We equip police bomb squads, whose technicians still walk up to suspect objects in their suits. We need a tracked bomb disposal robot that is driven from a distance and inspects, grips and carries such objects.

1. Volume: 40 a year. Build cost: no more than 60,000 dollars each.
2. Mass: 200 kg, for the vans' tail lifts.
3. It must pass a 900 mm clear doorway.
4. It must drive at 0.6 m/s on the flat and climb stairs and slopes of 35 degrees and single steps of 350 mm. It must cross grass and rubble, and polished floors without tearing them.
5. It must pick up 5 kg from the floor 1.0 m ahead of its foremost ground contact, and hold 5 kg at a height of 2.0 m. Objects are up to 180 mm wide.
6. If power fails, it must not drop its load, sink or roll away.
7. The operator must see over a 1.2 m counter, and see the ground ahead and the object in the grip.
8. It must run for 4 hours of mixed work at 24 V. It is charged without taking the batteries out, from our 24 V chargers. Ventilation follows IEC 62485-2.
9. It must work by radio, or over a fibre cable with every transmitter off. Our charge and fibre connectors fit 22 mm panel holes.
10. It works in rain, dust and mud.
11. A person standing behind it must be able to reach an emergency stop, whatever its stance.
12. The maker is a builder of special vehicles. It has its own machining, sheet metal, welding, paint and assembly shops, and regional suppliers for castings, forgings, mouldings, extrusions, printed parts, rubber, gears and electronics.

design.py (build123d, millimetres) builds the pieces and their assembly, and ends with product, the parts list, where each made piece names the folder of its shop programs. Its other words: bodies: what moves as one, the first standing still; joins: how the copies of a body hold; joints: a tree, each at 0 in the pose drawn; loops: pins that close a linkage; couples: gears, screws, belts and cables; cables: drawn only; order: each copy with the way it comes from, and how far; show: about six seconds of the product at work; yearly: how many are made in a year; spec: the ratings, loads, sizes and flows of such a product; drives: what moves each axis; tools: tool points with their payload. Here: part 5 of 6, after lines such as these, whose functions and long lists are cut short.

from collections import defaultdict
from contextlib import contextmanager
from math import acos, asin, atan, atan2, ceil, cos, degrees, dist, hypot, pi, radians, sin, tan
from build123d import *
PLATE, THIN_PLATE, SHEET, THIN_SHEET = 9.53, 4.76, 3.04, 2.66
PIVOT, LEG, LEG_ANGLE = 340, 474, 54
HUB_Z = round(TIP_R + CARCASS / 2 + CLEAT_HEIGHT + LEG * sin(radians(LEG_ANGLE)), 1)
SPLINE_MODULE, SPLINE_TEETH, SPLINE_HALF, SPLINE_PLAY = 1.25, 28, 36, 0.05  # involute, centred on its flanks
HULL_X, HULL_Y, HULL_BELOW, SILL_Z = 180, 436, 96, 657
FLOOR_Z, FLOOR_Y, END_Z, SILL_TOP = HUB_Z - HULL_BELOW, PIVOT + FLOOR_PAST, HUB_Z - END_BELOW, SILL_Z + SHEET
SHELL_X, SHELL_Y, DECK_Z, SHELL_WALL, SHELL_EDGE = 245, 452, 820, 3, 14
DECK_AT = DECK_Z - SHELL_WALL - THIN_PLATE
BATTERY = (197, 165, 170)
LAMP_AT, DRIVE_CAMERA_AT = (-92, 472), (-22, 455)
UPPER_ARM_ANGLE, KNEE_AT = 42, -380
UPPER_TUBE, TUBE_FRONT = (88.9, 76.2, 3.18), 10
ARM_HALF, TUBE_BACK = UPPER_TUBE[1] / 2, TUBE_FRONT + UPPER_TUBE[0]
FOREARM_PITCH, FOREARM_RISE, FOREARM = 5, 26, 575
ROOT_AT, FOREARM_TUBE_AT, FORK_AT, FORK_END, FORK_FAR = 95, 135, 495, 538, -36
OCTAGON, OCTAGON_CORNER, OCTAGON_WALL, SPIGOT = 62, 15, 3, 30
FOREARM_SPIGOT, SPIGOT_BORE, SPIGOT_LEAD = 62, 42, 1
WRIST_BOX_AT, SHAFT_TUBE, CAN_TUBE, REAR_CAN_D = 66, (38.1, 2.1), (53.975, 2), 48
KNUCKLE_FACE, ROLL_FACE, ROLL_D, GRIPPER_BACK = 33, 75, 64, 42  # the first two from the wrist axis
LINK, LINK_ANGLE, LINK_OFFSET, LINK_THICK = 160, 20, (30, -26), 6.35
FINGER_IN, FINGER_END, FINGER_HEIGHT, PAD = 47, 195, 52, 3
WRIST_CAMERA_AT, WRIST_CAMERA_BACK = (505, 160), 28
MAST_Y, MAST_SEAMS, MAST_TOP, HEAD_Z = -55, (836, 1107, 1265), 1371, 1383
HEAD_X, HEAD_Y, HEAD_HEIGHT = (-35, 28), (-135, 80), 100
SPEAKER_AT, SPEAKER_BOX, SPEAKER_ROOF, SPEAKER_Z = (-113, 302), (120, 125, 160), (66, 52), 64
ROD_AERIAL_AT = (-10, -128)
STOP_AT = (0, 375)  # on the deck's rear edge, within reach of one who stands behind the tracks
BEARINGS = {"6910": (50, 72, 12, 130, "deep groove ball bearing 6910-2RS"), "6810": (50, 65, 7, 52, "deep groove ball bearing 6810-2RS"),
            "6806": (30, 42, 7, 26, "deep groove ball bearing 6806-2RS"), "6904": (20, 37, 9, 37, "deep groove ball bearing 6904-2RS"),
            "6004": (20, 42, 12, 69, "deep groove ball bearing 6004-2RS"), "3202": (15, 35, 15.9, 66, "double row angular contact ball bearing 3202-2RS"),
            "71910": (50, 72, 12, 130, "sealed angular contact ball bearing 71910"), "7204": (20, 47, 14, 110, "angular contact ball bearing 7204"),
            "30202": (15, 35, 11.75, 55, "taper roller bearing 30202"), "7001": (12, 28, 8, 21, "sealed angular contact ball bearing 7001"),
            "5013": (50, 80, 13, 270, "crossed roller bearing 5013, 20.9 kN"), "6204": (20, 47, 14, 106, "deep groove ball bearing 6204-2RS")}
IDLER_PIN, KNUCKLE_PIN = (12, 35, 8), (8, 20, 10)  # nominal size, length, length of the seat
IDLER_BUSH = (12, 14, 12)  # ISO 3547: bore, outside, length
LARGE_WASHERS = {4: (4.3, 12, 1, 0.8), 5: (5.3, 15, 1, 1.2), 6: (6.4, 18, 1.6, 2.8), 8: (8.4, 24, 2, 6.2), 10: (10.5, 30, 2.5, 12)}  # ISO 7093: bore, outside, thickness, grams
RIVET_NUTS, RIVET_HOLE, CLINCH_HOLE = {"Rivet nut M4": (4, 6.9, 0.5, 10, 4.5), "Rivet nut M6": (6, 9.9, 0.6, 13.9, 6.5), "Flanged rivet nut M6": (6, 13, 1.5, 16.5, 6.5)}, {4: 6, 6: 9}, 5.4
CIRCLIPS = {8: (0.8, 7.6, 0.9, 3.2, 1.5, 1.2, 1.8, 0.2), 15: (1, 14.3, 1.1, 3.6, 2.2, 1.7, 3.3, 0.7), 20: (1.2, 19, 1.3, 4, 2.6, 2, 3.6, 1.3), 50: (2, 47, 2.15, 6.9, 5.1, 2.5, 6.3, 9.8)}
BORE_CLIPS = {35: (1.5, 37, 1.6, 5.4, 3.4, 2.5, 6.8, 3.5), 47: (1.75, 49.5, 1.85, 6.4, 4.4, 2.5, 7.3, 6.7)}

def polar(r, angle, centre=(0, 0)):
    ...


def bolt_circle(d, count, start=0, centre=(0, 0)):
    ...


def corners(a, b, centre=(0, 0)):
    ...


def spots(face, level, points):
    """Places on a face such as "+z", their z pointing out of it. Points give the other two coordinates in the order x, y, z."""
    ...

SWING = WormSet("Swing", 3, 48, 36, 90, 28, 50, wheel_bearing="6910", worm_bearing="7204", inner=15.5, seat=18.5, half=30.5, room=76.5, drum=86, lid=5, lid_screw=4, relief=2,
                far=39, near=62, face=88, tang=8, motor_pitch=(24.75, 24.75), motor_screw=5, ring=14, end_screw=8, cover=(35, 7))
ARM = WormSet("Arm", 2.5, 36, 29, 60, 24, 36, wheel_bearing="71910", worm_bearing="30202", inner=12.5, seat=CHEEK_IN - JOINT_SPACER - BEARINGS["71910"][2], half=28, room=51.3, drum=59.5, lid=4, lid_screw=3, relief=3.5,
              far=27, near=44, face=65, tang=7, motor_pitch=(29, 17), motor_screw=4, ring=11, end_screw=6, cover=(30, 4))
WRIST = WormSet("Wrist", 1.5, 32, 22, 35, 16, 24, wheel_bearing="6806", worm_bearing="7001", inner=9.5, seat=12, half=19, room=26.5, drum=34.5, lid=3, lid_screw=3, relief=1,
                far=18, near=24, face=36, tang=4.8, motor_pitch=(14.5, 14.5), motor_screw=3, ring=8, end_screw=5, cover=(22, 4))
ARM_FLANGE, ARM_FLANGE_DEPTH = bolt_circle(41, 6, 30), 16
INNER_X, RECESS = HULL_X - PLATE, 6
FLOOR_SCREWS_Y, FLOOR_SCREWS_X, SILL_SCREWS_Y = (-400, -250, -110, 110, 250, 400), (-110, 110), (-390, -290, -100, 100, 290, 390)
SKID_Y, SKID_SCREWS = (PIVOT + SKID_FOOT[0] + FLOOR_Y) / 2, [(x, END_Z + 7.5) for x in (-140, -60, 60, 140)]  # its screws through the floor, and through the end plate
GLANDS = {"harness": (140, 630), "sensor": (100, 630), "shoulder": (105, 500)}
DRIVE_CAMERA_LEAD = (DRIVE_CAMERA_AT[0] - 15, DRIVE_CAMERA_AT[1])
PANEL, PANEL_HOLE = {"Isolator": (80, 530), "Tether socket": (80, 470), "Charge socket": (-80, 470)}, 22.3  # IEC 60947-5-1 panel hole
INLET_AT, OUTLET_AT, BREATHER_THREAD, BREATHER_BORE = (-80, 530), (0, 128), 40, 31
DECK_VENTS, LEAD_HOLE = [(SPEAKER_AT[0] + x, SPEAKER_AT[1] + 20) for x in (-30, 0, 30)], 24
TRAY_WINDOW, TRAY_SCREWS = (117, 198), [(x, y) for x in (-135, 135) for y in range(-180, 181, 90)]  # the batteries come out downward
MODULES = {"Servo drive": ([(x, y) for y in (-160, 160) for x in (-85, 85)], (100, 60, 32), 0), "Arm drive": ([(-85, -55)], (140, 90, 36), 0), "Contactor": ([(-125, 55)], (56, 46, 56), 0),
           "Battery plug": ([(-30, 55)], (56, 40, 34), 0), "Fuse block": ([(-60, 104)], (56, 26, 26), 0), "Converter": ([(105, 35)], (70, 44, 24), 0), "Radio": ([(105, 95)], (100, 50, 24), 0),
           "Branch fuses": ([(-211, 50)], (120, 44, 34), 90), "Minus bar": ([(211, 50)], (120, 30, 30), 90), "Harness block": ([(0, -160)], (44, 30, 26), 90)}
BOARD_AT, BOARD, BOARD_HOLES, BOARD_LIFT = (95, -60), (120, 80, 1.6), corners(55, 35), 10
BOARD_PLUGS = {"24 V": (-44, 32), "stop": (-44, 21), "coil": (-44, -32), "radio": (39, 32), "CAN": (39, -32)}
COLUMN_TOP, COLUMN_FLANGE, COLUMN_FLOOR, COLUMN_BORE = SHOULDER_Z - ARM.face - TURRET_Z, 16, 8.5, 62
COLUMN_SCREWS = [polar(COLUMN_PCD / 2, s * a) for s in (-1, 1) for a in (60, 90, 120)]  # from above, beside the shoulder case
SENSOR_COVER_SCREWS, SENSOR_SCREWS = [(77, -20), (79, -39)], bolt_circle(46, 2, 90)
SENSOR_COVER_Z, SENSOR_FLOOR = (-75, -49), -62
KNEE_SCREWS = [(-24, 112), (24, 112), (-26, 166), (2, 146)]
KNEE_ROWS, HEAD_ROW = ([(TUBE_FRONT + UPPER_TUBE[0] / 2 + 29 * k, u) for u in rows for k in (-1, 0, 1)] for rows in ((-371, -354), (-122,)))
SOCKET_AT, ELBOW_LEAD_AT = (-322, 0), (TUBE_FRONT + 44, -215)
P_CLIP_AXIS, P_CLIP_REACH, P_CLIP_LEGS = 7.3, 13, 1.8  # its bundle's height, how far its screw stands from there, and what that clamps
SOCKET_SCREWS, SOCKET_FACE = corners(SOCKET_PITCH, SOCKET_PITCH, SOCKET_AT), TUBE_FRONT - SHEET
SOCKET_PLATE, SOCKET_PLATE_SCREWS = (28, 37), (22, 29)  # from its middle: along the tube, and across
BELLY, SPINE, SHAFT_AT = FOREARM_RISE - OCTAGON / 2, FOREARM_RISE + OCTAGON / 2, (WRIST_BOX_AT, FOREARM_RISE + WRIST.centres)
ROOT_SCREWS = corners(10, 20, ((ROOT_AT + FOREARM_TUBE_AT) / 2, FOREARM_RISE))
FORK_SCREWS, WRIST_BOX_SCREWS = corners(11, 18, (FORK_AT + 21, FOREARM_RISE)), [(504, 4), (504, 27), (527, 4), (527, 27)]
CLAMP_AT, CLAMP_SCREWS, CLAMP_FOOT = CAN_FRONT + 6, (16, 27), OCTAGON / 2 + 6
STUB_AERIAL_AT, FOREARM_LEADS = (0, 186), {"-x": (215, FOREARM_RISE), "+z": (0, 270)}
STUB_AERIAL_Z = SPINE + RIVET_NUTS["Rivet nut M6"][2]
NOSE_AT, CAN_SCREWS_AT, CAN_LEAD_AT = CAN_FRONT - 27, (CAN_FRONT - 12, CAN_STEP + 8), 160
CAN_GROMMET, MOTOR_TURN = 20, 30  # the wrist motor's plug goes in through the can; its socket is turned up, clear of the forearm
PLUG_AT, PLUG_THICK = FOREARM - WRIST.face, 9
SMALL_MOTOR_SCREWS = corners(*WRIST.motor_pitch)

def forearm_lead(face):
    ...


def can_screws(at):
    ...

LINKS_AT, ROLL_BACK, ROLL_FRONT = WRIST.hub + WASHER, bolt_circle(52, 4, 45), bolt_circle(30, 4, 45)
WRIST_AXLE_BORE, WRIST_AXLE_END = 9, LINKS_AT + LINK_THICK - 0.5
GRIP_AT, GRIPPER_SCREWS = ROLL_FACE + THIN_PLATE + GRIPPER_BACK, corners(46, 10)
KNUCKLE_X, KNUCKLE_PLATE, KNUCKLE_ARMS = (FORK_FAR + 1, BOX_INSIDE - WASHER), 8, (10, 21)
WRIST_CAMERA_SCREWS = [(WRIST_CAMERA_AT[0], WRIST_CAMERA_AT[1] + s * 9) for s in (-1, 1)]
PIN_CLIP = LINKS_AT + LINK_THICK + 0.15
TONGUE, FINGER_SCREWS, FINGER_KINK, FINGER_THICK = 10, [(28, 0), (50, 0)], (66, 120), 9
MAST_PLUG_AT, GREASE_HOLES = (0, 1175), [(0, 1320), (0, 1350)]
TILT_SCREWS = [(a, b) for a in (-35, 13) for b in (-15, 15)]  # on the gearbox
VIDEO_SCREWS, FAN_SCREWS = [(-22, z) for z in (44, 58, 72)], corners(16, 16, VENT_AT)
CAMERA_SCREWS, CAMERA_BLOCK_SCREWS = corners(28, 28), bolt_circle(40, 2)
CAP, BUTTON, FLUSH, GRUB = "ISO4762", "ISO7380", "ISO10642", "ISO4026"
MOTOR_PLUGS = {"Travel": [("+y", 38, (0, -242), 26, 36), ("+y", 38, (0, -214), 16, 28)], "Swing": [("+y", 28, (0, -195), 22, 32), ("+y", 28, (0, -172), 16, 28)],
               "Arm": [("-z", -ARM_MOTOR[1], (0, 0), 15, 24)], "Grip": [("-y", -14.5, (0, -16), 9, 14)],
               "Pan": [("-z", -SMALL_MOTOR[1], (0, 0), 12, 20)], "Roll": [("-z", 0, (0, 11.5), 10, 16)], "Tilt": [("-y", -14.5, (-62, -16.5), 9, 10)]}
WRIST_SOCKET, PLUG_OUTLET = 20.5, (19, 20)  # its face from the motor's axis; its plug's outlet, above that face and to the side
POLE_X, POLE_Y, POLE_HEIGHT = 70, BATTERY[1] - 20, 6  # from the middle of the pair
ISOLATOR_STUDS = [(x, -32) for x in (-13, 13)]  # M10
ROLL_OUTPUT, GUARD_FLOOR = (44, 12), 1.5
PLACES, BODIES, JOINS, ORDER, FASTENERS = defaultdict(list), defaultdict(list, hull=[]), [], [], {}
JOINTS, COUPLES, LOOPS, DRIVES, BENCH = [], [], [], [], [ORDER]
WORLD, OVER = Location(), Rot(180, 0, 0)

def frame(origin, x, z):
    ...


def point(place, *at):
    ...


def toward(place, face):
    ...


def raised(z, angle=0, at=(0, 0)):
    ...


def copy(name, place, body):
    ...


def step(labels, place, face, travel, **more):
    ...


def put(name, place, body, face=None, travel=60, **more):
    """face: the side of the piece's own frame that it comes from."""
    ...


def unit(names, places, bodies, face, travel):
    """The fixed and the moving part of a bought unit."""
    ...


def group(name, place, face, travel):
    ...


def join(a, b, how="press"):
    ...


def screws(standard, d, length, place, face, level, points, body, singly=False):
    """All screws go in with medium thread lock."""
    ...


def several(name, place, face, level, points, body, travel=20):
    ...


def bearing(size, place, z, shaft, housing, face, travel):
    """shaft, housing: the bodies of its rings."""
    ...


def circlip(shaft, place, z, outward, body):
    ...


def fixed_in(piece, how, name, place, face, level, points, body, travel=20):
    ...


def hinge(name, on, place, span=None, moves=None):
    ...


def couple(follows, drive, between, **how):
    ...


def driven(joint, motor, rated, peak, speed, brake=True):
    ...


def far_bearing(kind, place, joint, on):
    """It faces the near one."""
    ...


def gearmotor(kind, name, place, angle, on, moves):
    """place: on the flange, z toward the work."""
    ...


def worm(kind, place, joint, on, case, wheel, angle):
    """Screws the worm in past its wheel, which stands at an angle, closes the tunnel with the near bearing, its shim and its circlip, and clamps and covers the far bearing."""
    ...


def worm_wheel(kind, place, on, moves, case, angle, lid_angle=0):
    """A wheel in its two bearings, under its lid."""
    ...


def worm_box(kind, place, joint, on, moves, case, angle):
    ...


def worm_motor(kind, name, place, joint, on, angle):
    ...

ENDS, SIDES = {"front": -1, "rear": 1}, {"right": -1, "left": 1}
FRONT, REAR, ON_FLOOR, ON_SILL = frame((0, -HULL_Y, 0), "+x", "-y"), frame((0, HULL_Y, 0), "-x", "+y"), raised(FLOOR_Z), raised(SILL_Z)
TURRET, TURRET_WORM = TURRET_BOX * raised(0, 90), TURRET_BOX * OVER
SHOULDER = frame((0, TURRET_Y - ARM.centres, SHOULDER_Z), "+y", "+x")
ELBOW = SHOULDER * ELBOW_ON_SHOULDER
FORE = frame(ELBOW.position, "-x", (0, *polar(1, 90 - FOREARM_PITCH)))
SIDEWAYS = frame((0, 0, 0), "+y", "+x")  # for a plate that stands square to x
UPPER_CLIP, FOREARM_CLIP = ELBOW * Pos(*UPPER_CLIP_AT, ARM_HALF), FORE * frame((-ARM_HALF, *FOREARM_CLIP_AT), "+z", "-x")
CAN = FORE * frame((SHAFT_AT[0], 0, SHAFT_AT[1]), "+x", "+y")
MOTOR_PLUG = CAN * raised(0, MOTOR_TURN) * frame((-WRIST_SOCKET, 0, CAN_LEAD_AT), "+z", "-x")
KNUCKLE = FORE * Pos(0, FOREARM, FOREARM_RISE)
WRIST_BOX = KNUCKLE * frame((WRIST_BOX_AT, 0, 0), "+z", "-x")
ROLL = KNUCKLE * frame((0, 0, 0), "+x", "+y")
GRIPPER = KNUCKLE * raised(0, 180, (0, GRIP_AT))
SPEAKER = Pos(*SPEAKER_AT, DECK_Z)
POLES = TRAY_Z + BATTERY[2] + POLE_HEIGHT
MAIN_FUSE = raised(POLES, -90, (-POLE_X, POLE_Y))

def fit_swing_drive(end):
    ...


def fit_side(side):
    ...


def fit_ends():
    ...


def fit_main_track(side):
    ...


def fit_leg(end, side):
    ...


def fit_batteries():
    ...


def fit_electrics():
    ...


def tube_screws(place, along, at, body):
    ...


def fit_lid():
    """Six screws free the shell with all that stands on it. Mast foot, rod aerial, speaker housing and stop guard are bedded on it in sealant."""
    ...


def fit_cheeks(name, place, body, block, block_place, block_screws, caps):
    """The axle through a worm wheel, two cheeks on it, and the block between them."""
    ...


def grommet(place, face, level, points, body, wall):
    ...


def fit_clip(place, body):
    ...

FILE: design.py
def fit_arm():
    with group("shoulder", WORLD, "+z", 140):
        worm_box(ARM, SHOULDER, "shoulder", "turret", "upper arm", put("Shoulder case", SHOULDER, "turret"), 0)
        shoulder_motor = worm_motor(ARM, "Arm", SHOULDER, "shoulder", "turret", 0)
    screws(CAP, 6, 25, TURRET, "+z", COLUMN_TOP + 10, COLUMN_SCREWS, "turret")
    axle, knee = fit_cheeks("Shoulder cheek", SHOULDER, "upper arm", "Knee", ELBOW, KNEE_SCREWS, [1])
    join(put("Sensor magnet", SHOULDER * raised(SENSOR_FLOOR + 15.5), "upper arm", "-z", 25), axle, "glue")
    with group("sensor cover", SHOULDER, "-z", 30):
        put("Sensor cover", SHOULDER, "turret")
        put("Angle sensor", SHOULDER * raised(SENSOR_FLOOR), "turret", "+z", 40)
        screws(CAP, 3, 10, SHOULDER, "+z", SENSOR_FLOOR + 3, SENSOR_SCREWS, "turret")
    screws(CAP, 5, 50, SHOULDER, "-z", SENSOR_COVER_Z[0] + 7, SENSOR_COVER_SCREWS, "turret")
    tube = put("Upper tube", ELBOW, "upper arm", "+y", 45)
    join(tube, knee, "glue")
    angle = 270 - UPPER_ARM_ANGLE - FOREARM_PITCH
    with group("elbow", ELBOW, "+y", 140):
        worm_box(ARM, ELBOW, "elbow", "upper arm", "forearm", put("Elbow head", ELBOW, "upper arm"), angle)
        elbow_motor = worm_motor(ARM, "Arm", ELBOW, "elbow", "upper arm", angle)
    for face, s in (("+z", 1), ("-z", -1)):
        screws(BUTTON, 4, 10, ELBOW, face, s * ARM_HALF, KNEE_ROWS + HEAD_ROW, "upper arm")
    put("Socket plate", ELBOW * frame((TUBE_FRONT, *SOCKET_AT), "+y", "-x"), "upper arm", "+z", 10)
    screws(BUTTON, 3, 6, ELBOW, "-x", SOCKET_FACE, corners(*SOCKET_PLATE_SCREWS, SOCKET_AT), "upper arm")
    put("Harness socket", ELBOW * frame((SOCKET_FACE, *SOCKET_AT), "+z", "-x"), "upper arm", "+z", 15)
    screws(CAP, 3, 6, ELBOW, "-x", SOCKET_FACE - 3, SOCKET_SCREWS, "upper arm", singly=True)
    grommet(ELBOW, "+z", ARM_HALF, [ELBOW_LEAD_AT], "upper arm", tube)
    _, root = fit_cheeks("Elbow cheek", FORE * SIDEWAYS, "forearm", "Forearm root", FORE, ROOT_SCREWS, [1, -1])
    tube = put("Forearm tube", FORE, "forearm", "+y", 70)
    for plug in (root, put("Wrist fork", FORE, "forearm", "+y", 70)):
        join(tube, plug, "glue")
    for at in (FOREARM_TUBE_AT + SPIGOT / 2, FORK_AT - SPIGOT / 2):
        tube_screws(FORE, "y", at, "forearm")
    for face in FOREARM_LEADS:
        grommet(FORE, *forearm_lead(face), "forearm", tube)
    fixed_in(tube, "crimp", "Rivet nut M4", FORE, "+x", OCTAGON / 2, [(CLAMP_AT, z) for z in CLAMP_SCREWS], "forearm")
    fixed_in(tube, "crimp", "Rivet nut M6", FORE, "+z", SPINE, [STUB_AERIAL_AT], "forearm")
    several("Stub aerial", FORE, "+z", STUB_AERIAL_Z, [STUB_AERIAL_AT], "forearm")
    fit_clip(UPPER_CLIP, "upper arm")
    fit_clip(FOREARM_CLIP, "forearm")
    # The controller keeps the arm off the mast, the aerials, the legs and the ground; these are the ranges of each axis alone
    hinge("shoulder", "turret", SHOULDER, (-45, 135), "upper arm")
    hinge("elbow", "upper arm", ELBOW, (-162, 38), "forearm")
    driven("shoulder", shoulder_motor, 250, 500, 15)
    driven("elbow", elbow_motor, 250, 500, 15)


def fit_wrist():
    angle, turning = -90 / WRIST.teeth, CAN * raised(0, 90)
    with group("wrist drive", FORE, "+x", 90):
        worm_box(WRIST, WRIST_BOX, "wrist", "forearm", "knuckle", put("Wrist box", WRIST_BOX, "forearm"), angle)
        plug = put("Tube plug", CAN, "forearm", "-z", 15)
        screws(CAP, 3, 12, CAN, "-z", PLUG_AT - PLUG_THICK + 3.5, SMALL_MOTOR_SCREWS, "forearm")
        tube = put("Shaft tube", CAN, "forearm", "-z", 30)
        put("Tube clamp", FORE * frame((0, CLAMP_AT, 0), "+x", "-y"), "forearm", "+z", 20)
        shaft = put("Wrist shaft", turning * raised(0, 90), "wrist worm", "-z", 360)
        nose = put("Can nose", CAN, "forearm", "-z", 60)
        rings = bearing("7001", CAN, NOSE_AT + WRIST.pilot, "wrist worm", "forearm", "-z", 20)
        motor = gearmotor(WRIST, "Wrist", CAN * raised(NOSE_AT, MOTOR_TURN), 180 - MOTOR_TURN, "forearm", "wrist worm")
        for name, at in zip(("Motor can", "Rear can"), CAN_SCREWS_AT):
            put(name, CAN, "forearm", "-z", 200)
            for face, points in can_screws(at):
                screws(BUTTON, 3, 6, CAN, face, float(face[0] + "1") * CAN_TUBE[0] / 2, points, "forearm")
        fixed_in("Motor can-1", "snap", "Can grommet", MOTOR_PLUG, "+z", CAN_TUBE[0] / 2 - WRIST_SOCKET, [(0, 0)], "forearm", 10)
        put("Motor plug", MOTOR_PLUG, "forearm", "+z", 20)
        put("Wrist axle", WRIST_BOX * raised(WRIST_AXLE_END - LINKS_AT + 0.3, 90), "knuckle", "-z", 60)
        for outward in (WRIST_BOX, WRIST_BOX * OVER):
            put("Wheel washer", outward * raised(WRIST.hub), "knuckle", "+z", 15)
    for a, b, how in ((tube, plug, "glue"), (tube, nose, "glue"), (rings[0], shaft, "press")):
        join(a, b, how)
    screws(CAP, 5, 35, FORE, "+x", WRIST_BOX_AT + WRIST.half - 14, WRIST_BOX_SCREWS, "forearm")
    screws(CAP, 4, 16, FORE, "+x", CLAMP_FOOT, [(CLAMP_AT, z) for z in CLAMP_SCREWS], "forearm")
    screws(GRUB, 4, 6, FORE, "+x", WRIST_BOX_AT + SHAFT_TUBE[0] / 2 + 6, [(CLAMP_AT, SHAFT_AT[1])], "forearm")
    with group("hand", KNUCKLE, "-x", 20):
        actuator = unit(["Roll actuator", "Roll actuator output"], [ROLL * raised(KNUCKLE_FACE), ROLL * raised(ROLL_FACE)], ["knuckle", "gripper"], None, 0)
        with group("gripper flange", ROLL, "+z", 10):
            fixed_in(put("Gripper flange", ROLL * raised(ROLL_FACE), "gripper"), "snap", "Flange grommet", ROLL, "-z", ROLL_FACE, [(0, 0)], "gripper", 10)
        screws(FLUSH, 4, 12, ROLL, "+z", ROLL_FACE + THIN_PLATE, ROLL_FRONT, "gripper")
        fit_gripper()
        put("Knuckle", KNUCKLE, "knuckle", "-y", 25)
        screws(CAP, 4, 16, ROLL, "-z", KNUCKLE_FACE - KNUCKLE_PLATE, ROLL_BACK, "knuckle")
    put("Wrist cap", WRIST_BOX * OVER * raised(LINKS_AT), "knuckle", "+z", 10)
    screws(FLUSH, 6, 70, WRIST_BOX, "-z", -LINKS_AT - THIN_PLATE, [(0, 0)], "knuckle")
    join(put("Knuckle pin", KNUCKLE * SIDEWAYS * raised(KNUCKLE_X[0] + KNUCKLE_PIN[2]) * OVER, "knuckle", "+z", 15), "Knuckle-1")
    side = FORE * SIDEWAYS * raised(FORK_FAR)
    plate = put("Wrist cheek", side, "forearm", "-z", 15)
    join(put("Knuckle bush", side * raised(-8.5, 0, (FOREARM, FOREARM_RISE)), "forearm", "-z", 15), plate)
    screws(CAP, 5, 20, side, "-z", -PLATE, FORK_SCREWS[2:], "forearm")
    put("Camera post", side * raised(-PLATE), "forearm", "-z", 10)
    screws(CAP, 5, 25, side, "-z", -PLATE - THIN_PLATE, FORK_SCREWS[:2], "forearm")
    put("Wrist camera", FORE * Pos(FORK_FAR - PLATE, *WRIST_CAMERA_AT), "forearm", "+x", 10)
    screws(CAP, 4, 12, side, "-z", -PLATE - THIN_PLATE, WRIST_CAMERA_SCREWS, "forearm")
    hinge("wrist", "forearm", WRIST_BOX, (-90, 90), "knuckle")
    hinge("roll", "knuckle", ROLL, (-180, 180), "gripper")
    driven("wrist", motor, 40, 80, 20)
    driven("roll", actuator, 10, 25, 30)


def fit_pin(place, body):
    put("Link pin", place, body, "+z", 65)
    for s in (-1, 1):
        circlip(8, place, s * PIN_CLIP, s, body)

def fit_gripper():
    first, quarter = GRIPPER * Pos(-WRIST.centres, 0), 90 / WRIST.teeth
    angle, halves = -LINK_ANGLE - quarter, {"right": KNUCKLE * Pos(WRIST.centres, GRIP_AT), "left": KNUCKLE * Pos(-WRIST.centres, GRIP_AT) * Rot(0, 180, 0)}
    with group("gripper", KNUCKLE, "+y", 20):
        case = put("Gripper body", first, "gripper")
        far_bearing(WRIST, first, "grip", "gripper")
        wheels = [worm_wheel(WRIST, first, "gripper", "right link", case, angle),
                  worm_wheel(WRIST, GRIPPER * Pos(WRIST.centres, 0), "gripper", "left link", case, 180 - angle - 2 * quarter, 180)]
        label = worm(WRIST, first, "grip", "gripper", case, wheels[0], angle)
        motor = worm_motor(WRIST, "Grip", first, "grip", "gripper", angle)
        for side, place in halves.items():
            link, guide, finger = f"{side} link", f"{side} guide", f"{side} finger"
            along, pivot = place * raised(0, 90 - LINK_ANGLE), place * raised(0, 90 - LINK_ANGLE, LINK_OFFSET)
            tip = place * Pos(polar(LINK, 90 - LINK_ANGLE))
            put("Wrist axle", along, link, "+z", 60)
            for outward, cap in ((along, "Link cap"), (along * OVER, "Link nut")):
                put("Wheel washer", outward * raised(WRIST.hub), link, "+z", 10)
                put("Drive link", outward * raised(LINKS_AT), link, "+z", 10)
                put(cap, outward * raised(LINKS_AT + LINK_THICK), link, "+z", 10)
            screws(CAP, 6, 70, along, "+z", LINKS_AT + LINK_THICK + 4, [(0, 0)], link)
            with group(finger, tip, "+y", 60):
                put("Carrier", tip, finger)
                blade = put("Finger", tip, finger, "-x", 10)
                screws(CAP, 5, 25, tip, "+x", TONGUE - 4, FINGER_SCREWS, finger)
                join(put("Finger pad", tip * SIDEWAYS * raised(-FINGER_IN), finger, "-z", 10), blade, "glue")
            fit_pin(tip, finger)
            for outward in (pivot, pivot * OVER):
                put("Washer M8", outward * raised(WRIST.half + 0.1), "gripper", "+z", 10)
                put("Guide link", outward * raised(LINKS_AT), guide, "+z", 15)
            fit_pin(pivot, "gripper")
            fit_pin(tip * Pos(LINK_OFFSET), finger)
            hinge("grip" if side == "right" else link, "gripper", place, (-24.4, 15.7) if side == "right" else None, link)
            hinge(guide, "gripper", pivot)
            hinge(finger, link, tip)
            LOOPS.append({"between": [finger, guide], "at": point(tip, *LINK_OFFSET, 0), "axis": toward(tip, "+z")})
    screws(CAP, 4, 12, ROLL, "-z", ROLL_FACE, GRIPPER_SCREWS, "gripper")
    couple("left link", "grip worm", [wheels[1], label], ratio=-1 / WRIST.teeth)
    driven("grip", motor, 50, 70, 7.5, brake=False)


fixed_in(put("Floor", ON_FLOOR, "hull"), "crimp", "Flanged rivet nut M6", ON_FLOOR, "-z", -THIN_PLATE, TRAY_SCREWS, "hull")
step([copy("Skid bar", raised(0, angle), "hull") for angle in (180, 0)], WORLD, "+z", 10)
screws(BUTTON, 5, 16, ON_FLOOR, "-z", -THIN_PLATE, [(x, s * SKID_Y) for s in (-1, 1) for x in FLOOR_SCREWS_X], "hull")
for end_name in ENDS:
    fit_swing_drive(end_name)
for side_name in SIDES:
    fit_side(side_name)
fit_ends()
for side_name in SIDES:
    fit_main_track(side_name)
    for end_name in ENDS:
        fit_leg(end_name, side_name)
fit_batteries()
fit_electrics()
fit_lid()
fit_arm()
fit_wrist()

# ---------------------------------------------------------------- materials, bought parts and wiring
ALUMINIUM, STEEL, GEAR_STEEL, BRONZE, ACETAL = "aluminium 6061-T6", "alloy steel 42CrMo4", "case-hardening steel 16MnCr5", "phosphor bronze", "acetal (POM)"
BLACK, GREY, SILVER, BLUE = "#2e3031 anodised aluminium", "#55585a anodised aluminium", "#d3d7da anodised aluminium", "#1464d2 paint"
BARE, BRIGHT, BLACKENED, RUBBER = "aluminium", "steel", "blackened steel", "#454747 rubber"
MADE = {
    "Floor": (ALUMINIUM, BLACK),
    "Side plate": (ALUMINIUM, BLACK),
    "Front plate": (ALUMINIUM, BLACK),
    "Rear plate": (ALUMINIUM, BLACK),
    "Skid bar": (ALUMINIUM, BLACK),
    "Cross rail": (ALUMINIUM, BARE),
    "Battery tray": (ALUMINIUM, BLACK),
    "Tray gasket": ("foam", "black rubber"),
    "Sill": (ALUMINIUM, BLACK),
    "Sill seal": ("rubber EPDM", "black rubber"),
    "Deck post": (ALUMINIUM, BARE),
    "Deck": (ALUMINIUM, BARE),
    "Cross rib": (ALUMINIUM, BARE),
    "Long rib": (ALUMINIUM, BARE),
    "Shell": ("ABS", BLUE),
    "Shelf": (ALUMINIUM, BLACK),
    "Gusset": (ALUMINIUM, BLACK),
    "Battery strap": ("aluminium 5052-H32", BARE),
    "Battery stop": (ALUMINIUM, BARE),
    "Swing case": (ALUMINIUM, BARE),
    "Swing case lid": (ALUMINIUM, BARE),
    "Swing axle": (STEEL, BLACKENED),
    "Hub sleeve": (ALUMINIUM, BLACK),
    "Hollow shaft": (STEEL, BLACKENED),
    "Hub spacer": (ALUMINIUM, BARE),
    "Drive gear": (STEEL, BRIGHT),
    "Drive pinion": (STEEL, BRIGHT),
    "Motor plate": (ALUMINIUM, BARE),
    "Motor post": (ALUMINIUM, BARE),
    "Main pulley": (ALUMINIUM, BLACK),
    "Leg pulley": (ALUMINIUM, BLACK),
    "Road wheel": (ACETAL, "#55585a plastic"),
    "Tension roller": (ACETAL, "#55585a plastic"),
    "Leg roller": (ACETAL, "#2e3031 plastic"),
    "Roller hub": (ALUMINIUM, BARE),
    "Roller cap": (ALUMINIUM, GREY),
    "Road wheel stub": ("aluminium 7075-T6", BLACK),
    "Tension stub": ("aluminium 7075-T6", BLACK),
    "Leg roller stub": ("aluminium 7075-T6", BLACK),
    "Tension slide": (ALUMINIUM, BLACK),
    "Tension lug": (ALUMINIUM, BLACK),
    "Leg beam A": (ALUMINIUM, BLACK),
    "Leg beam B": (ALUMINIUM, BLACK),
    "Tail cover": (ALUMINIUM, BLACK),
    "Leg cover": (ALUMINIUM, BLACK),
    "Tip cover": (ALUMINIUM, BLACK),
    "Roller bracket A": (ALUMINIUM, BLACK),
    "Roller bracket B": (ALUMINIUM, BLACK),
    "Hub cap": ("aluminium 7075-T6", BLACK),
    "Axle end plate": ("steel C45", BLACKENED),
    "Wheel end plate": ("steel C45", BLACKENED),
    "Hub gear": (GEAR_STEEL, BRIGHT),
    "Idler": (GEAR_STEEL, BRIGHT),
    "Idler pin": (STEEL, BRIGHT),
    "Wheel shaft": (GEAR_STEEL, BLACKENED),
    "Wheel cap": (ALUMINIUM, BLACK),
    "Wheel hub": (ALUMINIUM, SILVER),
    "Tyre": ("rubber NR", "#8d8f8e rubber"),
    "Tip pulley": (ALUMINIUM, BLACK),
    "Tip disc": (ALUMINIUM, BLACK),
    "Tip axle": (STEEL, BLACKENED),
    "Tension block": ("steel C45", BLACKENED),
    "Turret box": (ALUMINIUM, SILVER),
    "Turret hatch": (ALUMINIUM, SILVER),
    "Grease cup": (ALUMINIUM, SILVER),
    "Turret ring": (ALUMINIUM, SILVER),
    "Column": (ALUMINIUM, SILVER),
    "Arm case lid": (ALUMINIUM, SILVER),
    "Shoulder case": (ALUMINIUM, SILVER),
    "Sensor cover": (ALUMINIUM, SILVER),
    "Shoulder cheek A": (ALUMINIUM, SILVER),
    "Shoulder cheek B": (ALUMINIUM, SILVER),
    "Joint spacer": ("stainless steel 304", "stainless steel"),
    "Joint axle": (STEEL, BLACKENED),
    "Joint cap": (ALUMINIUM, SILVER),
    "Knee": (ALUMINIUM, SILVER),
    "Upper tube": ("aluminium 6063-T6", SILVER),
    "Socket plate": (ALUMINIUM, SILVER),
    "Elbow head": (ALUMINIUM, SILVER),
    "Elbow cheek A": (ALUMINIUM, SILVER),
    "Elbow cheek B": (ALUMINIUM, SILVER),
    "Forearm root": (ALUMINIUM, SILVER),
    "Forearm tube": ("aluminium 6063-T6", SILVER),
    "Wrist fork": (ALUMINIUM, SILVER),
    "Can nose": (ALUMINIUM, SILVER),
    "Motor can": ("aluminium 6063-T6", SILVER),
    "Rear can": (ALUMINIUM, SILVER),
    "Shaft tube": ("aluminium 6063-T6", SILVER),
    "Tube plug": (ALUMINIUM, SILVER),
    "Wrist shaft": ("steel C45", BRIGHT),
    "Tube clamp": (ALUMINIUM, SILVER),
    "Wrist box": (ALUMINIUM, SILVER),
    "Wrist case lid": (ALUMINIUM, SILVER),
    "Wrist axle": (STEEL, BLACKENED),
    "Wheel washer": (ALUMINIUM, SILVER),
    "Wrist cap": (ALUMINIUM, SILVER),
    "Knuckle": (ALUMINIUM, SILVER),
    "Knuckle pin": (STEEL, BRIGHT),
    "Wrist cheek": (ALUMINIUM, SILVER),
    "Camera post": ("aluminium 7075-T6", BLACK),
    "Gripper flange": (ALUMINIUM, SILVER),
    "Gripper body": (ALUMINIUM, SILVER),
    "Drive link": ("aluminium 7075-T6", SILVER),
    "Link cap": (ALUMINIUM, SILVER),
    "Link nut": (ALUMINIUM, SILVER),
    "Guide link": ("aluminium 7075-T6", SILVER),
    "Link pin": ("stainless steel 303", BRIGHT),
    "Carrier": (ALUMINIUM, SILVER),
    "Finger": ("aluminium 7075-T6", SILVER),
    "Finger pad": ("rubber NBR", "black rubber"),
    "Mast foot": (ALUMINIUM, SILVER),
    "Lower mast": ("aluminium 6063-T6", SILVER),
    "Mast joiner": (ALUMINIUM, SILVER),
    "Upper mast": ("aluminium 6063-T6", SILVER),
    "Pan housing": (ALUMINIUM, SILVER),
    "Pan spindle": (STEEL, BRIGHT),
    "Head hub": (ALUMINIUM, SILVER),
    "Head box": (ALUMINIUM, SILVER),
    "Head plate": (ALUMINIUM, SILVER),
    "Head cover": (ALUMINIUM, SILVER),
    "Camera housing": (ALUMINIUM, SILVER),
    "Camera bezel": (ALUMINIUM, SILVER),
    "Camera back": (ALUMINIUM, SILVER),
    "Speaker housing": ("ASA", "#c9cdd0 paint"),
    "Control board": ("FR4", "green"),
}


def bought(name, material, finish, grams, threads=None):
    return {"bought": name, "material": material, "finish": finish, "grams": grams} | ({"threads": threads} if threads else {})


def tapped(d, pitch, face, level, points, depth):
    return [{"male": False, "d": d, "pitch": pitch, "from": point(spot), "to": point(spot, 0, 0, -depth)} for spot in spots(face, level, points)]


def stud(d, pitch, length):
    return [{"male": True, "d": d, "pitch": pitch, "from": [0, 0, 0], "to": [0, 0, -length]}]


def rivet_nut(name, kind, grams):
    d, _, _, length, threaded = RIVET_NUTS[name]
    return bought(f"blind rivet nut M{d}, {kind}, steel", "zinc steel", "zinc steel", grams, tapped(d, {4: 0.7, 6: 1}[d], "+z", threaded - length, [(0, 0)], threaded))


def worm_set(kind, wheel_grams, worm_grams, threads=None, bore=""):
    size = f"module {kind.module:g}, centres {kind.centres}"
    return {f"{kind.name} worm wheel": bought(f"throated worm wheel, {size}, {kind.teeth} teeth, CuAl10Ni rim on a steel hub{bore}", "aluminium bronze CuAl10Ni", BRONZE, wheel_grams, threads),
            f"{kind.name} worm": bought(f"worm shaft, {size}, 1 start, case-hardened to 60 HRC, flanks ground", "case-hardening steel 16MnCr5", BRIGHT, worm_grams,
                                        tapped(kind.end_screw, {5: 0.8, 6: 1, 8: 1.25}[kind.end_screw], "+z", kind.worm_end, [(0, 0)], 15))}


BOUGHT = {
    **worm_set(SWING, 2450, 688, bore=f", splined module {SPLINE_MODULE} x {SPLINE_TEETH}"),
    **worm_set(ARM, 1100, 310, [t for face, s in (("+z", 1), ("-z", -1)) for t in tapped(5, 0.8, face, s * ARM.hub, ARM_FLANGE, ARM_FLANGE_DEPTH - 1.2)]),
    **worm_set(WRIST, 265, 114),
    "Main track": bought("endless rubber track with steel cords, 70 wide, 85 teeth of pitch 25, with guide rib and cleats", "rubber", RUBBER, 2640),
    "Leg track": bought("endless rubber track with steel cords, 50 wide, 64 teeth of pitch 25, with guide rib and cleats", "rubber", RUBBER, 1450),
    "Travel gear motor": bought("brushless planetary gear motor 24 V 600 W, 35:1, 60 N m, with brake and encoder", "steel", "black paint", 5300),
    "Travel gear motor shaft": bought("brushless planetary gear motor 24 V 600 W, 35:1, 60 N m, with brake and encoder", "steel", BRIGHT, 200),
    "Swing gear motor": bought("brushless planetary gear motor 24 V 400 W, 35:1, 40 N m, with brake and encoder", "steel", "black paint", 3100),
    "Swing gear motor shaft": bought("brushless planetary gear motor 24 V 400 W, 35:1, 40 N m, with brake and encoder", "steel", BRIGHT, 70),
    "Arm gear motor": bought("flat brushless planetary gear motor 24 V 200 W, 48:1, 16.5 N m, with brake and absolute encoder", "steel", "black paint", 1350),
    "Arm gear motor shaft": bought("flat brushless planetary gear motor 24 V 200 W, 48:1, 16.5 N m, with brake and absolute encoder", "steel", BRIGHT, 35),
    "Wrist gear motor": bought("brushless planetary gear motor 24 V 60 W, 36:1, 3.9 N m, with brake and absolute encoder", "steel", "black paint", 620,
                               tapped(12, 1, "-x", -WRIST_SOCKET, [(0, CAN_LEAD_AT - NOSE_AT)], 8)),
    "Wrist gear motor shaft": bought("brushless planetary gear motor 24 V 60 W, 36:1, 3.9 N m, with brake and absolute encoder", "steel", BRIGHT, 20),
    "Grip gear motor": bought("planetary gear motor 24 V 40 W, 100:1, 7 N m, with multi-turn absolute encoder", "steel", "nickel", 380),
    "Grip gear motor shaft": bought("planetary gear motor 24 V 40 W, 100:1, 7 N m, with multi-turn absolute encoder", "steel", BRIGHT, 20),
    "Pan gear motor": bought("planetary gear motor 24 V 8 W, 720:1, 3 N m, with multi-turn absolute encoder", "steel", "nickel", 380),
    "Pan gear motor shaft": bought("planetary gear motor 24 V 8 W, 720:1, 3 N m, with multi-turn absolute encoder", "steel", BRIGHT, 20),
    "Tilt gear motor": bought("self-locking worm gear motor 24 V 12 W with absolute encoder on its output, 8 rpm, 3.5 N m", "steel", "zinc alloy", 390, tapped(4, 0.7, "+z", 0, TILT_SCREWS, 6)),
    "Tilt gear motor shaft": bought("self-locking worm gear motor 24 V 12 W with absolute encoder on its output, 8 rpm, 3.5 N m", "steel", BRIGHT, 19),
    "Roll actuator": bought("hollow-shaft strain wave actuator 24 V 30 W, 100:1, 10 N m, with brake and multi-turn absolute encoder", "aluminium", SILVER, 380, tapped(4, 0.7, "-z", 0, ROLL_BACK, 10)),
    "Roll actuator output": bought("hollow-shaft strain wave actuator 24 V 30 W, 100:1, 10 N m, with brake and multi-turn absolute encoder", "steel", BRIGHT, 120, tapped(4, 0.7, "+z", 0, ROLL_FRONT, 10)),
    "Encoder ring": bought("magnetic encoder ring and reader 64, bore 1.25 inch, absolute 18 bit", "steel", BLACKENED, 170),
    "Encoder reader": bought("magnetic encoder ring and reader 64, bore 1.25 inch, absolute 18 bit", "zinc", "zinc", 45),
    "Angle sensor": bought("magnetic angle sensor 5 V, 14 bit, with its magnet", "PBT-GF30", "black plastic", 25),
    "Sensor magnet": bought("magnetic angle sensor 5 V, 14 bit, with its magnet", "steel", "nickel", 17),
    "Hub seal": bought("rotary shaft seal 56 x 72 x 7, type A, nbr", "rubber", "black rubber", 26),
    "Column seal": bought("rotary shaft seal 70 x 85 x 8, type A, nbr", "rubber", "black rubber", 34),
    "Wheel seal": bought("rotary shaft seal 50 x 72 x 8, type AS, nbr", "rubber", "black rubber", 36),
    "Motor seal": bought("rotary shaft seal 56 x 72 x 7, type A, nbr", "rubber", "black rubber", 26),
    **{f"End cover {kind.cover[0]}": bought("sealing end cover {} x {}, steel in nbr".format(*kind.cover), "rubber", "black rubber", grams) for kind, grams in ((SWING, 9), (ARM, 5), (WRIST, 3))},
    "Pan seal": bought("rotary shaft seal 12 x 22 x 7, type AS, nbr", "rubber", "black rubber", 4),
    "Idler bush": bought("wrapped composite bush {} x {} x {}".format(*IDLER_BUSH), "mild steel strip with sintered bronze and PTFE lining", "tin-plated steel", 3.68),
    "Knuckle bush": bought("sintered bronze bush 8 x 12 x 8", "sintered bronze", BRONZE, 3.3),
    "Race washer": bought("support washer DIN 988, 50 x 62 x 3", "spring steel", BRIGHT, 24),
    "Shim 72": bought("bearing shim 66 x 72 x 0.5, from a set of 0.1 to 1", "steel", BRIGHT, 2.5),
    "Shim 47": bought("bearing shim 37 x 47 x 0.5, from a set of 0.1 to 1", "steel", BRIGHT, 2.5),
    "Shim 42": bought("bearing shim 37 x 42 x 0.5, from a set of 0.1 to 1", "steel", BRIGHT, 1.2),
    "Shim 35": bought("bearing shim 28 x 35 x 0.5, from a set of 0.1 to 1", "steel", BRIGHT, 1.3),
    "Shim 28": bought("bearing shim 23 x 28 x 0.5, from a set of 0.1 to 1", "steel", BRIGHT, 0.8),
    "Axle shim": bought("bearing shim 30 x 34 x 0.5, from a set of 0.1 to 1", "steel", BRIGHT, 1),
    "Clinch nut M4": {"bought": "CLINCH M4"},
    "Aerial nut": {"bought": "ISO4035 M12x1"},
    **{f"Large washer M{d}": bought(f"large or penny washer ISO7093 M{d}, {outside} x {thick}, zinc steel", "steel", "zinc steel", grams) for d, (_, outside, thick, grams) in LARGE_WASHERS.items()},
    "Bonded seal": bought("bonded seal M6, 6.7 x 11 x 1, nitrile, 400 bar", "zinc steel", "zinc steel", 0.34),
    "Insert M3": {"bought": "INSERT M3x4"},
    "Nut M6": {"bought": "ISO4032 M6"},
    "Washer M5": {"bought": "ISO7089 M5"},
    "Washer M8": {"bought": "ISO7089 M8"},
    "Camera spacer": bought("aluminium round spacer M4 x 20, plain, outside 8", "aluminium", BARE, 1.93),
    "P-clip band": bought("P-clip 10 mm, band 12 wide, rubber-lined steel, M5", "zinc steel", "zinc steel", 5.4),
    "P-clip liner": bought("P-clip 10 mm, band 12 wide, rubber-lined steel, M5", "rubber", "black rubber", 1.1),
    "Standoff": bought("brass board pillar 10 long, tapped M3 through", "brass", "brass", 1.8, tapped(3, 0.5, "+z", BOARD_LIFT, [(0, 0)], BOARD_LIFT)),
    "Battery": bought("sealed lead-acid battery 12 V 40 Ah", "ABS", "black plastic", 13500, tapped(6, 1, "+z", BATTERY[2] + POLE_HEIGHT, [(s * POLE_X, POLE_Y - BATTERY[1] / 2) for s in (-1, 1)], 11)),
    "Servo drive": bought("brushless servo drive 24 V 60 A peak, CAN, with brake output", "aluminium", "black paint", 320),
    "Arm drive": bought("eight-axis servo drive 24 V, 20 A peak an axis, CAN, with brake outputs", "aluminium", "black paint", 620),
    "Contactor": bought("DC contactor 200 A, coil 24 V 0.25 A", "PBT-GF30", "black plastic", 420),
    "Main fuse": bought("battery terminal fuse 125 A 58 V on its bar", "copper", "black plastic", 75),
    "Battery plug": bought("battery connector 2 poles 175 A, keyed, socket with its plug", "PC", "red plastic", 130),
    "Branch fuses": bought("bus bar 250 A with five bolt-down fuses 32 V: two of 50 A, two of 30 A, one of 40 A", "PBT-GF30", "black plastic", 260),
    "Minus bar": bought("bus bar 250 A with eight studs, covered", "PBT-GF30", "black plastic", 190),
    "Harness block": bought("plug-in terminal block, 41 ways, keyed", "PA6", "black plastic", 45),
    "Fuse block": bought("holder with two blade fuses 15 A 32 V", "PBT-GF30", "black plastic", 45),
    "Converter": bought("DC-DC converter 24 V to 12 V 8 A, fused", "aluminium", SILVER, 150),
    "Radio": bought("data and video radio 12 V 15 W, with fibre port, Ethernet switch and audio amplifier", "aluminium", SILVER, 260),
    "Video unit": bought("video server 12 V 4 W with Ethernet, camera control and a transmitter that can be switched off", "aluminium", "black paint", 110, tapped(3, 0.5, "-y", HEAD_Y[0] + 5, VIDEO_SCREWS, 8)),
    "Fan": bought("fan 12 V 1 W, 40 x 40 x 10, with threaded inserts", "PBT-GF30", "black plastic", 16, tapped(3, 0.5, "-z", 0, corners(16, 16), 10)),
    "Fan filter": bought("fan filter 40 x 40, stainless mesh in a frame", "PA6", "black plastic", 2),
    "Camera window": bought("toughened glass disc 58 x 3", "glass", "clear", 20),
    "Lamp": bought("LED work lamp 12 V 10 W, sealed", "aluminium", "black paint", 320, tapped(4, 0.7, "-z", 0, bolt_circle(50, 2), 12)),
    "Drive camera": bought("colour camera 12 V 2 W in a sealed case with two ears", "aluminium", "black paint", 230),
    "Zoom camera": bought("zoom camera block 12 V 4 W", "aluminium", "black paint", 380, tapped(4, 0.7, "-z", 0, CAMERA_BLOCK_SCREWS, 12)),
    "Wrist camera": bought("colour network camera 12 V 3 W with a foot, sealed, and a 2.4 GHz transmitter that can be switched off", "aluminium", "black paint", 170, tapped(4, 0.7, "-x", 0, [(0, z - WRIST_CAMERA_AT[1]) for _, z in WRIST_CAMERA_SCREWS], 10)),
    "Speaker": bought("weatherproof horn loudspeaker 114 mm, 8 ohm, 15 W", "ABS", "black plastic", 420),
    "Rod aerial": bought("glass-fibre rod aerial 1.2 GHz with amplifier, stud M12 x 1", "PVC", "white plastic", 380, stud(12, 1, 15)),
    "Long whip aerial": bought("whip aerial 150 MHz, stud M6", "steel", "stainless steel", 70, stud(6, 1, 12)),
    "Rubber aerial": bought("rubber aerial 433 MHz with a knuckle, stud M6", "TPE", "#6f7378 plastic", 55, stud(6, 1, 12)),
    "Whip aerial": bought("whip aerial 1.2 GHz, stud M6", "brass", "brass", 16, stud(6, 1, 6)),
    "Stub aerial": bought("stub aerial 2.4 GHz, stud M6", "ABS", "#e4e0d4 plastic", 14, stud(6, 1, 14.5)),
    "Stop button": bought("emergency stop button 22 mm, 40 mm head, twist release, 2 NC", "PA6", "red plastic", 56, stud(22, 1.5, 17)),
    "Isolator": bought("battery isolator key switch 24 V 200 A, two M10 studs, for a 22 mm hole", "PA6", "black plastic", 240, [t | {"male": True} for t in tapped(22, 1.5, "+z", 14, [(0, 0)], 14)]),
    "Tether socket": bought("hybrid fibre socket 22 mm with cap", "brass", "nickel", 60, stud(22, 1.5, 17)),
    "Charge socket": bought("charge socket 22 mm, 2 poles, 20 A, keyed, with cap", "brass", "nickel", 55, stud(22, 1.5, 17)),
    "Stop guard": bought("guard collar 66 for a 22 mm emergency stop button", "PA6", "yellow plastic", 20),
    "Breather": bought("hooded filter vent M40 x 1.5 for battery boxes, 7.5 cm2 free", "PA6", "black plastic", 28, stud(BREATHER_THREAD, 1.5, 12)),
    "Breather nut": bought("lock nut M40 x 1.5", "PA6", "black plastic", 4, tapped(BREATHER_THREAD, 1.5, "+z", 5, [(0, 0)], 5)),
    "Panel nut": bought("panel nut M22 x 1.5", "brass", "nickel", 9, tapped(22, 1.5, "+z", 4, [(0, 0)], 4)),
    "Plug": bought("circular connector M12 x 1, 12 pins, keyed, panel socket with its plug", "brass", "nickel", 28, stud(12, 1, 4.5)),
    "Motor plug": bought("angled plug M12 x 1, 12 pins, keyed", "brass", "nickel", 22, stud(12, 1, 7)),
    "Harness socket": bought("circular connector MIL-DTL-26482 20-41, 41 pins 7.5 A, keyed, flange socket with its angled plug", "aluminium", SILVER, 140),
    "Gland": bought("brass cable gland M20 x 1.5, with a sealing insert for its cable, IP68", "brass", "nickel", 47, stud(20, 1.5, 7)),
    "Grommet": bought("push-in rubber grommet for a 14 mm hole in a 3 mm wall", "rubber", "black rubber", 1.2),
    "Shelf grommet": bought("push-in rubber grommet for a 12 mm hole in a 3 mm wall", "rubber", "black rubber", 1),
    "Can grommet": bought("push-in rubber grommet for a 20 mm hole in a 2 mm wall", "rubber", "black rubber", 1.5),
    "Flange grommet": bought("push-in rubber grommet for a 7 mm hole in a 5 mm wall", "rubber", "black rubber", 0.3),
    "Rivet nut M4": rivet_nut("Rivet nut M4", "reduced head, sheet 0.5-3", 1.1),
    "Rivet nut M6": rivet_nut("Rivet nut M6", "reduced head, sheet 0.5-3", 3.2),
    "Flanged rivet nut M6": rivet_nut("Flanged rivet nut M6", "flat head, sheet 3-5.5", 4.7),
    **{f"Bearing {size} {ring} ring": bought(f"{kind}, {bore} x {outside} x {width}", "bearing steel 100Cr6", BRIGHT, round(grams * share, 1))
       for size, (bore, outside, width, grams, kind) in BEARINGS.items() for ring, share in zip(("inner", "outer"), (0.6, 0.4) if "taper" in kind else (0.4, 0.6))},
    **{f"Circlip {shaft} mm": bought(f"shaft circlip DIN 471 {shaft} x {thick}, groove {d} x {width}", "spring steel", BLACKENED, grams) | {"flexible": True}
       for shaft, (thick, d, width, *_, grams) in CIRCLIPS.items()},
    **{f"Bore circlip {bore} mm": bought(f"bore circlip DIN 472 {bore} x {thick}, groove {d} x {width}", "spring steel", BLACKENED, grams) | {"flexible": True}
       for bore, (thick, d, width, *_, grams) in BORE_CLIPS.items()},
    **{name: {"bought": "parallel key DIN6885 A " + name[4:].replace("x", " x "), "material": "steel C45", "finish": BRIGHT} for name in PLACES if name.startswith("Key ")},
    **{name: {"bought": f"{standard} M{d}x{length}", "finish": BLACKENED if standard == GRUB else "zinc steel"} for name, (standard, d, length) in FASTENERS.items()},
}


def way(body, place, at, face=None):
    """A point of a cable, and the direction in which it runs there if that is fixed."""
    return body, point(place, *at), face and toward(place, face)


def cable(d, *points):
    """Plain points (x, y, z) or (x, y, z, face) lie on the hull."""
    points = [p if isinstance(p[0], str) else way("hull", WORLD, p[:3], *p[3:]) for p in points]
    heading = lambda k: sum(((Vector(*b[1]) - Vector(*a[1])).normalized() for a, b in zip(points[max(k - 1, 0):], points[max(k, 1):k + 2])), Vector()).normalized()
    return {"d": d, "finish": "black rubber", "through": [[body, at, along or [round(v, 3) for v in heading(k)]] for k, (body, at, along) in enumerate(points)]}


def terminal(name, along, copy=0):
    places, size, angle = MODULES[name]
    return *polar(along, angle, places[copy]), SILL_TOP + size[2]


def motor_plug(name, body, copy=0, socket=0):
    """Where a lead enters its plug on a motor."""
    face, level, at, _, length = MOTOR_PLUGS[name][socket]
    motor = PLACES["Roll actuator" if name == "Roll" else f"{name} gear motor"][copy]
    return way(body, motor * spots(face, level, [at])[0], (0, 0, length), "-z")


def plug(name):
    return BOARD_AT[0] + BOARD_PLUGS[name][0], BOARD_AT[1] + BOARD_PLUGS[name][1], SILL_TOP + BOARD_LIFT + BOARD[2]


def lead(d, start, *points):
    """It rises from a terminal."""
    return cable(d, (*start, "+z"), *points)


def jumper(d, a, b, height):
    return lead(d, a, ((a[0] + b[0]) / 2, (a[1] + b[1]) / 2, height), (*b, "-z"))


def gland(name):
    return [way("hull", FRONT, (*GLANDS[name], z), "+z") for z in (-PLATE - 2, 26)]


def bus(name, drive):
    """The terminal for the plus, the minus or the CAN lead of a servo drive, or (4) of the arm drive."""
    return terminal("Servo drive", BUS[name] * (1 if drive > 1 else -1), drive) if drive < 4 else terminal("Arm drive", BUS[name] * -0.6 - 42)


def battery_lead(start, s, *points):
    """It lies in a loop over its battery, long enough to lower the tray."""
    loop = [(-64, 80, 628), (-64, 40, 622), (-100, 12, 618), (-138, 50, 618), (-135, 140, 620)]
    return lead(9, start, *((x, s * y, z) for x, y, z in loop), *points)


def isolator(k):
    """One of its studs, which the lead reaches from above."""
    (x, z), (aside, back) = PANEL["Isolator"], ISOLATOR_STUDS[k]
    return [(-x - aside, HULL_Y - PLATE + RECESS + back, level, "-z") for level in (640, z + 46)]


def drive_cables(end):
    """Each end has the servo drives of its travel motor and of its swing drive. A motor has one lead for its phases, and one for its brake and encoder."""
    e, copy = ENDS[end], list(ENDS).index(end)
    travel, swing = (1, 0) if e < 0 else (2, 3)
    mirrored = lambda *points: [(e * x, e * y, z, *face) for x, y, z, *face in points]
    return [lead(13, terminal("Servo drive", -36 * e, travel), *mirrored((-124, 250, 775)), motor_plug("Travel", "hull", copy)),
            lead(6, terminal("Servo drive", -18 * e, travel), *mirrored((-101, 250, 750)), motor_plug("Travel", "hull", copy, 1)),
            lead(11, terminal("Servo drive", -26 * e, swing), *mirrored((88, 170, 755), (116, 215, 768)), motor_plug("Swing", "hull", copy)),
            lead(6, terminal("Servo drive", -40 * e, swing), *mirrored((62, 180, 735), (92, 225, 745)), motor_plug("Swing", "hull", copy, 1)),
            lead(4, terminal("Servo drive", -12 * e, swing), *mirrored((70, 205, 715), (60, 265, 640), (20, 300, 590), (-45, 305, 578), (-60, 330, 530), (-45, PIVOT + 32, 522), (-42, PIVOT + 46, HUB_Z + 18, "-z")))]


def arm_lead(k, *points):
    """One of the four leads that run side by side from the harness socket into the forearm. Their loop between the clips lies on the elbow's axis, and is slack over its whole range."""
    a, b = corners(2.1, 2.1)[k]
    (n, u), (y, z) = ELBOW_LEAD_AT, FOREARM_LEADS["-x"]
    clipped = lambda body, clip: [way(body, clip, (a, along, P_CLIP_AXIS + b), "+y") for along in (-10, 10)]
    return cable(4, way("upper arm", ELBOW, (SOCKET_FACE + 9, SOCKET_AT[0] + 3 * a, 3 * b), "+x"), way("upper arm", ELBOW, (n + a, u - 50, b)),
                 *(way("upper arm", ELBOW, (n + a, u - b, ARM_HALF + out), "+z") for out in (-7, 4)), way("upper arm", ELBOW, (44 + a, -185, 66 + b)), way("upper arm", ELBOW, (26 + a, -140, 60 + b)),
                 *clipped("upper arm", UPPER_CLIP), way("upper arm", ELBOW, (38 + a, -25, 52 + b)), way("upper arm", ELBOW, (26 + 0.7 * a, 28 + 0.7 * a, 52 + b)),
                 way("forearm", FORE, (-58 - b, 15, 36 + a)), *clipped("forearm", FOREARM_CLIP), way("forearm", FORE, (-62 - b, 130, a - 2)), way("forearm", FORE, (-64 - b, 180, 14 + a)),
                 *(way("forearm", FORE, (out - OCTAGON / 2, y + b, z + a), "+x") for out in (-4, 7)), *points)


def forearm_exit(aside):
    y = FOREARM_LEADS["+z"][1]
    return [way("forearm", FORE, (aside, y - 35, FOREARM_RISE - 4), "+y"), *(way("forearm", FORE, (aside, y, SPINE + out), "+z") for out in (-7, 4))]


def through_wrist(z):
    """It lies loose in the forearm, which takes up its twist and its slack."""
    return [way("forearm", FORE, (x, y, FOREARM_RISE + z - sag), "+y") for x, y, sag in ((-10, 275, 12), (12, 350, 12), (0, FORK_AT - FOREARM_SPIGOT, 0), (0, FORK_END, 0))]


def up_the_mast(x, y):
    return [(x, MAST_Y + y, z, "+z") for z in (DECK_AT - 10, MAST_SEAMS[1] - SPIGOT)]


def to_mast_plug(x, y):
    return [*up_the_mast(x, y), (x, MAST_Y + 17, MAST_SEAMS[1] + SPIGOT), (0.6 * x, MAST_Y + 21, MAST_PLUG_AT[1] - 20, "+z"), (0.6 * x, MAST_Y + OCTAGON / 2 - 6, MAST_PLUG_AT[1], "+z")]


# Rails. 24 V battery rail, 125 A: batteries, main fuse on the plus pole, battery plug, isolator; single cores of 25 mm2 (9 mm).
#   From it the contactor feeds the 24 V drive rail; the board and the converter stay live behind a 15 A fuse.
#   The charge socket reaches the batteries ahead of the isolator, through a second 15 A fuse; these run in 2.5 mm2 (4 mm).
# 24 V drive rail: each drive has its own fuse, and its own 10 mm2 cores (6.5 mm) from the fuses' bar and the minus bar; only CAN runs from drive to drive.
#   Two travel motors, 600 W, 30 A, 60 A peak: a servo drive each, fuse 50 A, phases 6 mm2 (13 mm), brake and encoder in a second lead.
#   Two swing motors, 400 W, 20 A, 30 A peak: a servo drive each, fuse 30 A, phases 4 mm2 (11 mm), brake and encoder in a second lead, the axle's encoder in a third.
#   Arm drive, fuse 40 A: turret, shoulder and elbow, 200 W, 10 A, 20 A peak, phases 1.5 mm2 with brake and encoder in one sheath (8 mm);
#   wrist 60 W, grip 40 W, roll 30 W, pan and tilt; their brakes and absolute encoders, and the shoulder's angle sensor.
#   The harness starts at the harness block, where the arm drive's cores meet 12 V and Ethernet for the wrist camera; in its socket each elbow phase has three pins.
# 12 V rail, 8 A, from the converter: radio with its amplifier and speaker, three cameras, video unit, fan and lamp.
#   Head and wrist camera are on the radio's Ethernet, which also works zoom and focus; on the tether their transmitters are switched off.
# 5 V rail, 0.5 A, on the control board: processor and CAN. The contactor's coil runs through the stop button and the board's switch; without it all brakes close.
# Every lead ends in a keyed plug. Where it passes a grommet or a gland, it is threaded with its crimped contacts, which then click into the plug's housing.
# Leads to the lid are slack enough to lift it by 100 and pull their plugs.
SOCKET_Z, BUS = PANEL["Tether socket"][1], {"plus": 36, "minus": 20, "CAN": 4}  # places on a drive
CABLES = [
    # Battery rail
    jumper(9, (POLE_X, POLE_Y, POLES), (POLE_X, -POLE_Y, POLES), 625),
    battery_lead(point(MAIN_FUSE, 26, 0, 34), 1, (-85, 205, 628), (-50, 226, 680), (-45, 170, 755), (-50, 90, 750), (*terminal("Battery plug", -20), "-z")),
    battery_lead((-POLE_X, -POLE_Y, POLES), -1, (-85, -205, 628), (-50, -226, 680), (-45, -170, 748), (-38, 15, 738), (*terminal("Battery plug", -8), "-z")),
    jumper(9, terminal("Battery plug", 20), terminal("Minus bar", 0), 765),
    lead(9, terminal("Battery plug", 8), (-30, 130, 765), (-60, 310, 750), *isolator(0)),
    lead(9, terminal("Contactor", -18), (-138, 130, 758), (-85, 330, 750), *isolator(1)),
    jumper(4, terminal("Contactor", -6), terminal("Fuse block", -20), 745),
    jumper(4, terminal("Fuse block", -8), terminal("Converter", -26), 770),
    jumper(4, terminal("Converter", -21), terminal("Minus bar", -12), 740),
    jumper(4, terminal("Battery plug", 1), terminal("Fuse block", 8), 725),
    *(lead(4, start, (50 + 80 * k, 185, 790), (62 + 70 * k, 300, 760), (58 + 12 * k, 405, 680), (52 + 8 * k, 402, 560), (58 + 8 * k, 380, 500), (76 + 8 * k, HULL_Y - 55, SOCKET_Z + 5), (76 + 8 * k, HULL_Y - 30, SOCKET_Z, "+y"))
      for k, start in enumerate((terminal("Fuse block", 20), terminal("Minus bar", 14)))),
    jumper(4, terminal("Converter", -16), plug("24 V"), 725),
    # Drive rail and CAN
    jumper(9, terminal("Contactor", 18), terminal("Branch fuses", 10), 770),
    *(jumper(6.5, terminal(bar, along), bus(name, drive), height) for name, bar, height in (("plus", "Branch fuses", 762), ("minus", "Minus bar", 748))
      for drive, along in enumerate((-52, -38, 52, 34, -24))),
    *(jumper(4, bus("CAN", a), bus("CAN", b), 740) for a, b in ((2, 3), (3, 1), (1, 0), (0, 4))),

    jumper(4, plug("CAN"), terminal("Arm drive", 60), 735),
    *drive_cables("front"), *drive_cables("rear"),
    # Stop circuit
    jumper(4, plug("coil"), terminal("Contactor", 6), 770),
    lead(4, plug("stop"), (160, 40, 740), (150, 300, 715), (50, 392, 725), (*STOP_AT, DECK_Z + GUARD_FLOOR - 45, "+z")),
    # Radio, lamp and drive camera
    jumper(4, terminal("Converter", 26), terminal("Radio", 42), 715),
    jumper(4, plug("radio"), terminal("Radio", 32), 745),
    lead(4, terminal("Radio", 22), (125, 220, 715), (30, 395, 720), (-105, 410, 700), (-132, 405, 600), (-125, 392, 500), (-98, HULL_Y - 56, SOCKET_Z + 3), (-80, HULL_Y - 30, SOCKET_Z, "+y")),
    lead(5, terminal("Converter", 14), (20, -100, 760), (-85, -270, 720), (-92, -275, 560), (-92, -375, 520), way("hull", FRONT, (*LAMP_AT, -PLATE - 4), "+z"), way("hull", FRONT, (*LAMP_AT, 0), "+z")),
    lead(4, terminal("Radio", -42), (0, -100, 750), (-70, -275, 720), (-65, -275, 560), (-60, -375, 500), way("hull", FRONT, (*DRIVE_CAMERA_LEAD, -PLATE - 4), "+z"), way("hull", FRONT, (*DRIVE_CAMERA_LEAD, 0), "+z")),
    lead(4, terminal("Radio", -32), (120, 10, 762), (110, -110, 764), (30, -150, 755), (*ROD_AERIAL_AT, DECK_Z - 15, "+z")),
    lead(4, terminal("Radio", -20), (90, 200, 760), (30, 320, 750), (-80, 330, 756), *((DECK_VENTS[1][0], DECK_VENTS[1][1] + 5, z, "+z") for z in (DECK_AT - 4, DECK_Z + 20)), way("hull", SPEAKER, (0, 48 - SPEAKER_BOX[1] / 2, SPEAKER_Z - 10), "-y")),
